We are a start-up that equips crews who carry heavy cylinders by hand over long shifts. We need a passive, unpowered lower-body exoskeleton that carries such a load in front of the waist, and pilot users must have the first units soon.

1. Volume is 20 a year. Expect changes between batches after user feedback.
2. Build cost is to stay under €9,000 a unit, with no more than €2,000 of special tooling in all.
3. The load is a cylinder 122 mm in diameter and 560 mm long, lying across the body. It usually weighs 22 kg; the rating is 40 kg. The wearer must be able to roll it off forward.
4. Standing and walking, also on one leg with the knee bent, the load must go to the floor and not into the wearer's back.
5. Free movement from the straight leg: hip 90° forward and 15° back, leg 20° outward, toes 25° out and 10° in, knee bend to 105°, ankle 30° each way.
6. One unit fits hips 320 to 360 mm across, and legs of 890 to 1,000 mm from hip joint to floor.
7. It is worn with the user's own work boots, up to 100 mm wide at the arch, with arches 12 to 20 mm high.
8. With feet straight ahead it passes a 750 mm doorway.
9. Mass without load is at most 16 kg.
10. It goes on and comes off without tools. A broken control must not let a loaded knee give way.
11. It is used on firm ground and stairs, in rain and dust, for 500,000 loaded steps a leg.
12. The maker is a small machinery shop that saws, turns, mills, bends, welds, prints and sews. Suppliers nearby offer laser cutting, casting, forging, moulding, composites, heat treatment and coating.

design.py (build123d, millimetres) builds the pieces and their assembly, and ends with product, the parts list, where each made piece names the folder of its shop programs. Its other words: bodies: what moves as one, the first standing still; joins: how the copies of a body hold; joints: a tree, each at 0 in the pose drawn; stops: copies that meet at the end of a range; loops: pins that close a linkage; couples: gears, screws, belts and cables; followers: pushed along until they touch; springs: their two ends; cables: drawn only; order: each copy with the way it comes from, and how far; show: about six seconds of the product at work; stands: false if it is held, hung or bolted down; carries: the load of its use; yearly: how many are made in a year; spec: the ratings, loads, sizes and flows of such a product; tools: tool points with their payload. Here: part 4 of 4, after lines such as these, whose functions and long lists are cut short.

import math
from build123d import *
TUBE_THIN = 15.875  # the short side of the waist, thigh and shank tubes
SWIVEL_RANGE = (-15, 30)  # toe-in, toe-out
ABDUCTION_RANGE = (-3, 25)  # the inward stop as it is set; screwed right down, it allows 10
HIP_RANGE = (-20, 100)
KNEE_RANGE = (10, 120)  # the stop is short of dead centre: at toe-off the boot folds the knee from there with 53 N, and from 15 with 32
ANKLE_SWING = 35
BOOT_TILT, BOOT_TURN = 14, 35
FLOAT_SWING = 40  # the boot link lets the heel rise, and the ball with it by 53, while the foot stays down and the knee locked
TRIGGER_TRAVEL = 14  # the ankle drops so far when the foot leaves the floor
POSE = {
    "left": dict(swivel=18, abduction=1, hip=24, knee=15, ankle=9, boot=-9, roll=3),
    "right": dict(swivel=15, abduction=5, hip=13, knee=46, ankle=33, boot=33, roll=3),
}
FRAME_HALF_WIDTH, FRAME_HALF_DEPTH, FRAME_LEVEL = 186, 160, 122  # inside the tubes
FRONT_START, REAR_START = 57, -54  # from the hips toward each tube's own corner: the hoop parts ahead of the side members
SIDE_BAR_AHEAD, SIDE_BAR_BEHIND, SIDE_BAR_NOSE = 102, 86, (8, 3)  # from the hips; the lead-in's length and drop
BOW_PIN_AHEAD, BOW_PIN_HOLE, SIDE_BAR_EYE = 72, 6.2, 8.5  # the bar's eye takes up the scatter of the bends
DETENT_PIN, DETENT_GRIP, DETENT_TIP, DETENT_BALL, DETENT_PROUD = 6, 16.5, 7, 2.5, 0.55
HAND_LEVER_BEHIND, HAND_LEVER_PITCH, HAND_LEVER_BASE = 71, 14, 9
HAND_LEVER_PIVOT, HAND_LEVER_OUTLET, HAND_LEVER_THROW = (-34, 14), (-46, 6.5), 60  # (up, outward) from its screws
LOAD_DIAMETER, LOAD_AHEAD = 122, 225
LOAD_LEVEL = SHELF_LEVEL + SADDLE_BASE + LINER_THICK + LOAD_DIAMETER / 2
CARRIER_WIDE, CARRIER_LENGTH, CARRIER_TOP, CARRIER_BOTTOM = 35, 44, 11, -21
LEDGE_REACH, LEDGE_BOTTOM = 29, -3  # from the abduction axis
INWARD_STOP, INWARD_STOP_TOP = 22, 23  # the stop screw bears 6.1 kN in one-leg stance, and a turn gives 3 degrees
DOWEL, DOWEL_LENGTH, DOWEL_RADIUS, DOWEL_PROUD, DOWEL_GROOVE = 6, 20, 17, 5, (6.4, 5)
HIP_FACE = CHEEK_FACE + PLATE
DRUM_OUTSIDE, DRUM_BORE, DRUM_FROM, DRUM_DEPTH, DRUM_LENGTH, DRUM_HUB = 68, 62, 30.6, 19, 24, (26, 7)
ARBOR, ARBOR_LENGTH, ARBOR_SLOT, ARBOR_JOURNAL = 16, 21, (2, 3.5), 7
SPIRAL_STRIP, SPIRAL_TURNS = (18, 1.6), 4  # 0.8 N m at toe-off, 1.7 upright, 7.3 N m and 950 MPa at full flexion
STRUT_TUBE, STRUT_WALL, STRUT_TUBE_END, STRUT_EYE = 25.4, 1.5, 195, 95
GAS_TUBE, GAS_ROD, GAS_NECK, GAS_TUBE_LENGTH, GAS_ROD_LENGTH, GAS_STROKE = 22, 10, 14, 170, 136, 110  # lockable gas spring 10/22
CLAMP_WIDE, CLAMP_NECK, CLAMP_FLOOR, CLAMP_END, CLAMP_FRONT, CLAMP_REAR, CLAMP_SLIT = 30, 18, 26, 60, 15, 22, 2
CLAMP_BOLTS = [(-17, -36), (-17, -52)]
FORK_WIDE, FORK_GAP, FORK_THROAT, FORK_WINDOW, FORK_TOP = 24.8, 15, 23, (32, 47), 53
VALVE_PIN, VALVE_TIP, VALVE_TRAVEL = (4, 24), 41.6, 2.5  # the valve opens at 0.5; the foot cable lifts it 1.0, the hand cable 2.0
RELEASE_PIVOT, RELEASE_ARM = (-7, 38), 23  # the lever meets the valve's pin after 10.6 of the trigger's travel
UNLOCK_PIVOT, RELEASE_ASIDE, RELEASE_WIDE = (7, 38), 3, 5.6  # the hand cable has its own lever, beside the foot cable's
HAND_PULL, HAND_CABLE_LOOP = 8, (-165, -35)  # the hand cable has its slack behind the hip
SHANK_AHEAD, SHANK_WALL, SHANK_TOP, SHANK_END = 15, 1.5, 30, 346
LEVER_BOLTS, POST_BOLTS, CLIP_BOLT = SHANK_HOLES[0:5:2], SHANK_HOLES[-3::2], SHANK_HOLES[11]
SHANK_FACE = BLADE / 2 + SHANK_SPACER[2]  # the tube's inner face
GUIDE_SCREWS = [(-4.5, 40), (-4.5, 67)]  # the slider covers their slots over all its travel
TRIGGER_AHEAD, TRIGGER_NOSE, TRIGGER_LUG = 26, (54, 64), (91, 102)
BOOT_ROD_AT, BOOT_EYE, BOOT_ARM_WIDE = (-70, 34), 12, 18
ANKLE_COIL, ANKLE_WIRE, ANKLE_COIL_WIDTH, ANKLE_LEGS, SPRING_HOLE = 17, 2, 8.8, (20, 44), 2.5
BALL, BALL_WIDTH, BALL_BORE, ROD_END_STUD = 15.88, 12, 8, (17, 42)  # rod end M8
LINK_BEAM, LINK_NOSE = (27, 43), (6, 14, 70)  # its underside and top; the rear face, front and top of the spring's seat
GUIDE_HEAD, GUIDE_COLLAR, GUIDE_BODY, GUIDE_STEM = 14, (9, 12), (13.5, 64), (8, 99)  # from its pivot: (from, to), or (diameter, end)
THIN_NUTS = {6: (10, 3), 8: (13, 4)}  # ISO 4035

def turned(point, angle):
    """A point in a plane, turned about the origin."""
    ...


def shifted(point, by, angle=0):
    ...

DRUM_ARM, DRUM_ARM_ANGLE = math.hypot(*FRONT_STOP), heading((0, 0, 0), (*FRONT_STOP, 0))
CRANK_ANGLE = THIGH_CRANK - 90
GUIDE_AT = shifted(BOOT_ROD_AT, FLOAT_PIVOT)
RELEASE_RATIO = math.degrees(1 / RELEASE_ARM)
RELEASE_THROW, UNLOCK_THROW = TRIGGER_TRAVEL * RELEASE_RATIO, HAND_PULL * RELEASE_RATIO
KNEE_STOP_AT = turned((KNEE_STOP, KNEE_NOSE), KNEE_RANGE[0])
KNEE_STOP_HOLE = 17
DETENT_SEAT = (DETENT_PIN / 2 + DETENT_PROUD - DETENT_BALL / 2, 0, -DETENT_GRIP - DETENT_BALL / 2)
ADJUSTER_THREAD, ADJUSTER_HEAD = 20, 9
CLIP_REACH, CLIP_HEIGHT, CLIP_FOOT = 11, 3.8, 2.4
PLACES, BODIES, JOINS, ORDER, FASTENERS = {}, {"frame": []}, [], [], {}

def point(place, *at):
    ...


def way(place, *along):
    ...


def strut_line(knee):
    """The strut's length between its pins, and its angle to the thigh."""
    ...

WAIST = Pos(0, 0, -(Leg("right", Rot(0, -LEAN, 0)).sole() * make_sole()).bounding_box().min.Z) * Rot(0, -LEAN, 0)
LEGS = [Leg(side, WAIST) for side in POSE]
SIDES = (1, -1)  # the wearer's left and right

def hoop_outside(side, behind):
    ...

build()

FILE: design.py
# ---------------------------------------------------------------- how it moves
def leg_joints(leg):
    def joint(name, kind, on, moves, place, axis, limits, now=0, **more):
        return {"name": leg.body(name), "type": kind, "on": on if on == "frame" else leg.body(on), "moves": leg.body(moves),
                "at": point(place, 0, 0, 0), "axis": way(place, *axis), "range": [limit - now for limit in limits], **more}

    pose = leg.pose
    lengths, swings = zip(*[strut_line(knee) for knee in range(KNEE_RANGE[0], KNEE_RANGE[1] + 1)])
    length, swing = strut_line(pose["knee"])
    # The ball turns all round: it is the wearer's ankle that ends its turn
    boot = joint("boot", "ball", "link", "binding", leg.binding, (0, 0, 1), (-BOOT_TURN, BOOT_TURN), pose["boot"], slack=True)
    return [
        joint("swivel", "hinge", "frame", "yoke", leg.yoke, (0, -leg.out, 0), SWIVEL_RANGE, pose["swivel"]),
        joint("abduction", "hinge", "yoke", "carrier", leg.yoke, (-leg.out, 0, 0), ABDUCTION_RANGE, pose["abduction"],
              holds_by="hand"),  # the wearer's leg holds it, through the binding
        joint("hip", "hinge", "carrier", "thigh", leg.thigh, (0, 0, 1), HIP_RANGE, pose["hip"]),
        joint("knee", "hinge", "thigh", "shank", leg.knee, (0, 0, -1), KNEE_RANGE, pose["knee"], holds_by=leg.named["gas spring"][:2]),
        joint("strut swing", "hinge", "thigh", "strut", leg.strut, (0, 0, 1), (min(swings), max(swings)), swing),
        joint("strut stroke", "slide", "strut", "rod", leg.strut * Pos(0, -STRUT_EYE - GAS_NECK - GAS_TUBE_LENGTH), (0, -1, 0), (min(lengths), max(lengths)), length),
        joint("release", "hinge", "rod", "release", leg.rod * Pos(*RELEASE_PIVOT), (0, 0, 1), (0, RELEASE_THROW)),
        joint("hand lever", "hinge", "frame", "hand lever", hoop_outside(-leg.out, HAND_LEVER_BEHIND) * Pos(0, *HAND_LEVER_PIVOT), (1, 0, 0),
              (0, HAND_LEVER_THROW), holds_by=leg.named["hand release"]),
        joint("unlock", "hinge", "rod", "unlock", leg.rod * Pos(*UNLOCK_PIVOT), (0, 0, -1), (0, UNLOCK_THROW)),
        joint("valve", "slide", "rod", "valve", leg.rod * Pos(0, FORK_TOP), (0, 1, 0), (0, VALVE_TRAVEL)),
        joint("trigger", "slide", "shank", "slider", leg.ankle * Pos(*GUIDE_SCREWS[0]), (0, -1, 0), (0, TRIGGER_TRAVEL)),
        joint("ankle", "hinge", "slider", "foot", leg.ankle, (0, 0, 1), (-ANKLE_SWING, ANKLE_SWING), pose["ankle"]),
        joint("float", "hinge", "shank", "link", leg.ball * Pos(*BOOT_ROD_AT), (0, 0, 1), (0, FLOAT_SWING)),
        joint("guide swing", "hinge", "shank", "guide", leg.ball * Pos(*GUIDE_AT), (0, 0, 1), (0, FLOAT_SWING)),
        {**boot, "range": {"tilt": [-BOOT_TILT, BOOT_TILT], "lean": [-BOOT_TILT, BOOT_TILT], "turn": boot["range"]}},
    ]


def bow_joints():
    """Each pin's ball gives way as the pin is pulled; with both pins out, the bow slides off forward."""
    def slide(name, on, place, axis, travel, **more):
        return {"name": name, "type": "slide", "on": on, "moves": name, "at": point(place, 0, 0, 0), "axis": way(place, *axis), "range": [0, travel], **more}

    joints, free, pull = [], {}, DETENT_GRIP + DETENT_TIP + 2
    for leg, side in zip(LEGS, SIDES):
        face, pin, ball = hoop_outside(side, -BOW_PIN_AHEAD), leg.body("bow pin"), leg.body("detent")
        joints += [slide(pin, "frame", face * Pos(0, 0, -TUBE_THIN / 2), (0, 0, 1), pull, comes_out=True, after={ball: DETENT_PROUD}),
                   slide(ball, pin, face * Pos(*DETENT_SEAT), (-1, 0, 0), DETENT_PROUD)]
        free |= {ball: DETENT_PROUD, pin: pull}
    return [*joints, slide("bow", "frame", WAIST * Pos(0, -BOW_PIN_AHEAD, FRAME_LEVEL), (0, -1, 0), SIDE_BAR_AHEAD - FRONT_START + 5, comes_out=True, after=free)]


def leg_stops(leg):
    named = leg.named
    pairs = {"swivel": [("dowel", "member")] * 2, "abduction": [("inward stop", "yoke"), ("carrier", "yoke")],
             "hip": [("thigh plate", "rear buffer"), ("thigh tube", "front buffer")], "knee": [("stop screw", "stop pad"), ("gas buffer", "gas tube")],
             "trigger": [("guide", "post")] * 2, "ankle": [("heel buffer", "slider"), ("toe buffer", "slider")],
             "float": [("link", "float pad"), ("link", "float bracket")]}
    ranges = {joint["name"]: joint["range"] for joint in leg_joints(leg)}
    return [{"joint": leg.body(name), "at": limit, "between": [named[a], named[b]]}
            for name, ends in pairs.items() for limit, (a, b) in zip(ranges[leg.body(name)], ends)]


def leg_springs(leg):
    across, coil, half = leg.out * (DRUM_FROM + SPIRAL_STRIP[0] / 2), ANKLE_COIL / 2, ANKLE_COIL_WIDTH / 2
    return [
        {"copy": leg.named["hip spring"], "from": [leg.body("carrier"), point(leg.carrier, *turned((-DRUM_BORE / 2 - 2, 0), DRUM_ARM_ANGLE), across)],
         "to": [leg.body("thigh"), point(leg.thigh, *turned((ARBOR / 2 - 2, 0), CRANK_ANGLE), across)]},
        {"copy": leg.named["trigger spring"], "from": [leg.body("shank"), point(leg.ankle, TRIGGER_AHEAD, TRIGGER_LUG[0])],
         "to": [leg.body("slider"), point(leg.ankle, TRIGGER_AHEAD, TRIGGER_NOSE[1])]},
        {"copy": leg.named["float spring"], "from": [leg.body("guide"), point(leg.guide, 0, 0, GUIDE_COLLAR[1])],
         "to": [leg.body("link"), point(leg.ball, LINK_NOSE[0], GUIDE_AT[1])]},
        {"copy": leg.named["ankle spring"], "from": [leg.body("slider"), point(leg.ankle, coil, ANKLE_LEGS[0], half)],
         "to": [leg.body("foot"), point(leg.foot, coil, -ANKLE_LEGS[1], -half)]},
    ]


def leg_loops(leg):
    """The strut's lower pin, and the float guide's stem in the boot link."""
    return [{"between": [leg.body("rod"), leg.body("shank")], "at": point(leg.rod, 0, 0, 0), "axis": way(leg.rod, 0, 0, 1)},
            {"between": [leg.body("guide"), leg.body("link")], "type": "slot", "at": point(leg.ball, LINK_NOSE[0], GUIDE_AT[1]),
             "axis": way(leg.ball, 0, 0, 1), "along": way(leg.ball, 1, 0, 0)}]


def leg_couples(leg):
    return [{"follows": leg.body("release"), "drive": leg.body("trigger"), "ratio": RELEASE_RATIO, "cable": True},
            {"follows": leg.body("unlock"), "drive": leg.body("hand lever"), "ratio": UNLOCK_THROW / HAND_LEVER_THROW, "cable": True}]


def leg_cables(leg):
    """The Bowden cables of the knee lock: one down the shank and through the trigger spring, one from the hand lever down the strut."""
    def through(link, place, *at):
        return [link if link == "frame" else leg.body(link), point(place, *at), way(place, 0, -1, 0)]

    line, socket = RELEASE_PIVOT[0] - RELEASE_ARM, THIN_NUTS[8][1] + 2
    clip = (SHANK_AHEAD - CLIP_REACH, -CLIP_BOLT, leg.out * (SHANK_FACE - CLIP_HEIGHT))
    sheath = [through("rod", leg.rod, line, FORK_THROAT, RELEASE_ASIDE), through("shank", leg.shank, *clip),
              through("shank", leg.ankle, TRIGGER_AHEAD, TRIGGER_LUG[1] + socket)]
    nipple = shifted(RELEASE_PIVOT, (-RELEASE_ARM, 0), -RELEASE_THROW / 2)
    wire = [through("release", leg.rod, *nipple, RELEASE_ASIDE), *sheath, through("slider", leg.ankle, TRIGGER_AHEAD, TRIGGER_NOSE[0] - socket)]
    base, line, (bottom, out) = hoop_outside(-leg.out, HAND_LEVER_BEHIND), UNLOCK_PIVOT[0] - RELEASE_ARM, HAND_LEVER_OUTLET
    guide = (*shifted(CLAMP_BOLTS[0], (-CLIP_REACH, 0)), leg.out * (CLAMP_WIDE / 2 + CLIP_HEIGHT))
    hand_sheath = [through("frame", base, 0, bottom, out), through("carrier", leg.carrier, *HAND_CABLE_LOOP, leg.out * HIP_FACE),
                   through("strut", leg.strut, *guide), through("rod", leg.rod, line, FORK_TOP, -RELEASE_ASIDE)]
    hand_wire = [through("hand lever", base, 0, HAND_LEVER_PIVOT[0], out), *hand_sheath, through("unlock", leg.rod, line, UNLOCK_PIVOT[1], -RELEASE_ASIDE)]
    return [*[{"d": 1.5, "finish": "steel", "through": points} for points in (wire, hand_wire)],
            *[{"d": 5, "finish": "black plastic", "through": points} for points in (sheath, hand_sheath)]]


def stride(side, heel, hip, knee):
    """The heel rises over the locked leg; the foot leaves the floor and frees the knee; the leg swings; the foot lands and locks it again."""
    def move(seconds, **values):
        return {"move": {f"{side} {name}".replace("_", "."): value for name, value in values.items()}, "seconds": seconds}

    return [move(0.4, float=1.5 * heel, boot_turn=-2.5 * heel),
            move(0.4, abduction=15, trigger=TRIGGER_TRAVEL, float=0, boot_turn=0),
            move(0.8, hip=hip, knee=knee, ankle=-POSE[side]["ankle"], boot_turn=-POSE[side]["boot"]),
            move(0.6, hip=hip - 15, knee=knee - 45, abduction=4, swivel=-14),
            move(0.8, hip=0, knee=0, abduction=15, swivel=0, ankle=0, boot_turn=0),
            move(0.4, abduction=0, trigger=0)]


def made(material, finish, *names, **more):
    return {name: {"folder": name.lower().replace(" ", "_"), "material": material, "finish": finish, **more} for name in names}


def bought(name, what, material, finish, grams, **more):
    return {name: {"bought": what, "material": material, "finish": finish, "grams": grams, **more}}


def tapped(m, pitch, mouth, depth, angle=-90):
    return {"male": False, "d": m, "pitch": pitch, "from": [*mouth, 0], "to": [*shifted(mouth, (depth, 0), angle), 0]}


def male_m8(start, end):
    return [{"male": True, "d": 8, "pitch": 1.25, "from": start, "to": end}]


GREEN, BLACK, DARK, OLIVE, DRAB = "#17352a paint", "#161618 anodised", "#2b2622 anodised", "#4a4126 fabric", "#3f3420 fabric"
GAS_SPRING = (f"rigid-locking gas spring 10/22, stroke {GAS_STROKE}, 30 N, oil-locked against 7000 N of push, overruns in extension, "
              "0.5 mm release against a 20 N valve spring, bump stop, eye and forked head with two cable releases")
HAND_RELEASE = f"latching Bowden release lever for gas springs, {HAND_PULL} mm pull, with detent"
BOW_PIN = f"detent pin {DETENT_PIN} x {DETENT_GRIP} with knob and sprung ball, stainless, 17 kN double shear"
ROD_END = "rod end M8, male, right-hand, bore 8, 10 kN"
SHOULDER_SCREW = "shoulder screw 8 x {}, M6, ISO 7379, 12.9, zinc flake coated"
SHOULDER_THREAD = [{"male": True, "d": 6, "pitch": 1, "from": [0, 0, -2.6], "to": [0, 0, -11]}]
HAND_RELEASE_THREADS = [{"male": False, "d": 5, "pitch": 0.8, "from": [x, 0, 0], "to": [x, 0, HAND_LEVER_BASE]}
                        for x in (-HAND_LEVER_PITCH / 2, HAND_LEVER_PITCH / 2)]
RATCHET_STRAP = "boot ladder strap 22 mm with aluminium ratchet buckle"
PRACTICE_LOAD = "inert practice load 122 x 560, 22 kg"
BUSH_STRIP = "mild steel strip with sintered bronze and PTFE lining"

product = {
    "name": "Passive load-carrying exoskeleton",
    "yearly": 20,
    "pieces": {
        **made("aluminium 6061-T6", GREEN, "Front corner tube", "Rear corner tube", "Front bar", "Rear bar", "Side member", "Strut tube", "Back rib"),
        **made("aluminium 7075-T6", GREEN, "Back plate"),
        **made("structural steel S355", GREEN, "Saddle bracket"),
        **made("alloy steel 42CrMo4", GREEN, "Thigh tube", "Shank tube", "Thigh head"),
        **made("aluminium 7075-T6", DARK, "Inner hip plate", "Outer hip plate", "Thigh plate", "Yoke ear", "Strut clamp"),
        **made("aluminium 7075-T6", BLACK, "Hip cheek", "Drum arm", "Knee stub", "Foot plate", "Left float bracket", "Right float bracket"),
        **made("aluminium 7075-T6", BLACK, "Carrier block", threads=[tapped(8, 1.25, (-INWARD_STOP, CARRIER_TOP), CARRIER_TOP - LEDGE_BOTTOM)]),
        **made("aluminium 7075-T6", BLACK, "Knee lever", threads=[tapped(6, 1, KNEE_STOP_AT, KNEE_STOP_HOLE - 2, KNEE_RANGE[0] - 90)]),
        **made("aluminium 7075-T6", BLACK, "Ankle post", threads=[tapped(8, 1.25, (TRIGGER_AHEAD, TRIGGER_LUG[1]), TRIGGER_LUG[1] - TRIGGER_LUG[0])]),
        **made("aluminium 7075-T6", BLACK, "Boot link", threads=[tapped(8, 1.25, (0, LINK_BEAM[1]), LINK_BEAM[1] - LINK_BEAM[0])]),
        **made("aluminium 7075-T6", BLACK, "Ankle slider", threads=[tapped(8, 1.25, (TRIGGER_AHEAD, TRIGGER_NOSE[1]), TRIGGER_NOSE[1] - TRIGGER_NOSE[0])]),
        **made("aluminium 6061-T6", BLACK, "Spring drum", "Arm spacer", "Thigh sleeve", "Foot", "Side bar", "Yoke block"),
        **made("aluminium 6061-T6", "aluminium", "Hip stop sleeve"),
        **made("aluminium 7075-T6", "aluminium", "Shank spacer", "Crush sleeve"),
        **made("alloy steel 42CrMo4", "zinc steel", "Swivel pin", "Abduction pin", "Hip shaft", "Pivot pin", "Knee pin"),
        **made("stainless steel 303", "stainless steel", "Bearing spacer", "Pin washer", "Swivel washer", "Ankle stop sleeve", "Post sleeve",
               "Ball spacer"),
        **made("aluminium 5052-H32", "aluminium", "Belt bracket"),
        **made("aluminium 5052-H32", BLACK, "Stirrup", "Heel band"),
        **made("alloy steel 42CrMo4", "blackened steel", "Boot rod"),
        **made("PA12", "black plastic", "Saddle"),
        **made("acetal (POM)", "black plastic", "Sleeve liner", "Slide liner", "Float guide"),
        **made("rubber", "black rubber", "Saddle liner", "Hip buffer", "Ankle buffer", "Stop pad", "Sole"),
        **made("foam", OLIVE, "Belt pad", "Shoulder pad"),  # faced with cloth
        **made("fabric", OLIVE, "Back pad", "Strap keeper"),
        **made("fabric", DRAB, "Belt shell", "Belt webbing", "Belt tab", "Shoulder webbing", "Chest strap", "Chest pull strap", "Buckle tab",
               "Riser strap", "Belt keeper"),
        **made("spring steel", "blackened steel", "Trigger spring", "Float spring"),
        **{name: {"bought": standard, "finish": "blackened steel" if name.startswith("Countersunk") else "zinc steel"} for name, standard in FASTENERS.items()},
        "Insert": {"bought": "INSERT M5x8"},
        **bought("Swivel dowel", f"hardened dowel pin {DOWEL} m6 x {DOWEL_LENGTH}, steel, ISO 8734", "hardened steel, 60 HRC", "ground steel", 4.44),
        **bought("Shoulder screw 8x25", SHOULDER_SCREW.format(25), "alloy steel 12.9", "zinc steel", 17.1, threads=SHOULDER_THREAD),
        **bought("Shoulder screw 8x30", SHOULDER_SCREW.format(30), "alloy steel 12.9", "zinc steel", 19.1, threads=SHOULDER_THREAD),
        **bought("Shoulder screw 8x40", SHOULDER_SCREW.format(40), "alloy steel 12.9", "zinc steel", 23, threads=SHOULDER_THREAD),
        **bought("Bush 8x5.5", "flanged composite bush 8 x 10 x 5.5, flange 15", BUSH_STRIP, "tin-plated steel", 1.9),
        **bought("Bush 10x7", "flanged composite bush 10 x 12 x 7, flange 18", BUSH_STRIP, "tin-plated steel", 2.9),
        **bought("Bush 12x9", "flanged composite bush 12 x 14 x 9, flange 20", BUSH_STRIP, "tin-plated steel", 4),
        **bought("Bush 16x12", "flanged composite bush 16 x 18 x 12, flange 24", BUSH_STRIP, "tin-plated steel", 6.3),
        **bought("Hip key", "parallel key DIN6885 A 4 x 4 x 20, steel C45", "steel C45", "steel", 2.4),
        **bought("Tube plug", "ribbed plug for tube 31.75 x 15.875", "polyethylene", "#aebdb8 plastic", 2.6),
        **bought("Hip spring left", "spiral spring 18 x 1.6, 56 N mm per degree, 9 N m, zinc flake coated, left hip", "spring steel", "zinc steel", 92),
        **bought("Hip spring right", "spiral spring 18 x 1.6, 56 N mm per degree, 9 N m, zinc flake coated, right hip", "spring steel", "zinc steel", 92),
        **bought("Ankle spring left", "torsion spring 2 x 17, 4 coils, left ankle", "stainless spring steel 301", "stainless steel", 7),
        **bought("Ankle spring right", "torsion spring 2 x 17, 4 coils, right ankle", "stainless spring steel 301", "stainless steel", 7),
        **bought("Gas spring tube", GAS_SPRING, "steel, painted", "#1b2823 paint", 200),
        **bought("Gas spring rod", GAS_SPRING, "steel rod, aluminium head", "blackened steel", 125),
        **bought("Gas spring buffer", GAS_SPRING, "polyurethane rubber, 90 Shore A", "black rubber", 3.4),
        **bought("Gas spring valve pin", GAS_SPRING, "hardened steel", "steel", 2.4),
        **bought("Gas spring lever", GAS_SPRING, "steel", "blackened steel", 8),
        **bought("Gas spring hand lever", GAS_SPRING, "steel", "blackened steel", 6),
        **bought("Hand release base", HAND_RELEASE, "aluminium", BLACK, 24, threads=HAND_RELEASE_THREADS),
        **bought("Hand release lever", HAND_RELEASE, "aluminium", BLACK, 10),
        **bought("Detent pin", BOW_PIN, "stainless steel 304", "stainless steel", 15),
        **bought("Detent ball", BOW_PIN, "stainless steel 420", "stainless steel", 0.06),
        **bought("Cable guide", "aluminium P-clip 6 mm, 12 wide, M5, black", "aluminium", BLACK, 1.5),
        **bought("Large washer", "large washer M6, 18 x 1.6, ISO 7093", "steel", "zinc steel", 2.8),
        **bought("Strap loop", "webbing keeper loop 25 mm, acetal", "pom", "#4d402c plastic", 1.4),
        **bought("Cable adjuster", "Bowden barrel adjuster M8 x 20", "aluminium", BLACK, 4, threads=male_m8([0, 0, 0], [0, 0, -ADJUSTER_THREAD])),
        **bought("Cable clip", "nylon P-clip 5 mm, 12 wide, M6, black", "nylon", "black plastic", 0.7),
        **bought("Rod end body", ROD_END, "zinc steel", "zinc steel", 21.7, threads=male_m8([0, 0, -ROD_END_STUD[1]], [0, 0, -ROD_END_STUD[0]])),
        **bought("Rod end ball", ROD_END, "bearing steel", "chrome", 10.3),
        **bought("Instep band", RATCHET_STRAP, "TPU", "#26281c plastic", 12),
        **bought("Instep ladder strap", RATCHET_STRAP, "TPU", "#26281c plastic", 12),
        **bought("Ratchet buckle", RATCHET_STRAP, "aluminium", "aluminium", 30),
        **bought("Belt buckle socket", "side-release buckle 50 mm, acetal", "pom", "#4d402c plastic", 12.2),
        **bought("Belt buckle plug", "side-release buckle 50 mm, acetal", "pom", "#4d402c plastic", 10.8),
        **bought("Chest buckle socket", "side-release buckle 25 mm, acetal", "pom", "#4d402c plastic", 3.5),
        **bought("Chest buckle plug", "side-release buckle 25 mm, acetal", "pom", "#4d402c plastic", 4.5),
        **bought("Ladder lock", "ladder lock 25 mm, acetal", "pom", "#4d402c plastic", 3),
        **bought("Practice load", PRACTICE_LOAD, "steel", "#8d8f90 paint", 21900, prop=True),
        **bought("Practice load tip", PRACTICE_LOAD, "plastic", "black plastic", 100, prop=True),
    },
    "bodies": BODIES,
    "joins": JOINS,
    "joints": [*[joint for leg in LEGS for joint in leg_joints(leg)], *bow_joints()],
    "stops": [stop for leg in LEGS for stop in leg_stops(leg)],
    "loops": [loop for leg in LEGS for loop in leg_loops(leg)],
    "couples": [couple for leg in LEGS for couple in leg_couples(leg)],
    "followers": [{"joint": leg.body("valve"), "between": leg.named["valve gear"], "toward": -1} for leg in LEGS],  # the spring in the piston shuts the valve
    "springs": [spring for leg in LEGS for spring in leg_springs(leg)],
    # No supply, motor or sensor: the only cables are the four Bowden cables of the knee locks
    "cables": [cable for leg in LEGS for cable in leg_cables(leg)],
    "order": ORDER,
    "show": [*stride("left", 10, 45, 70), *stride("right", 16, 55, 60)],
    "carries": [{"on": ["Saddle-1", "Saddle-2"], "newtons": 400}],
    "tools": [{"on": "Saddle-1", "at": point(WAIST, 0, -LOAD_AHEAD, LOAD_LEVEL), "payload_kg": 40}],
    "stands": False,  # the wearer keeps it upright
    "spec": {"grams": 12000},
}
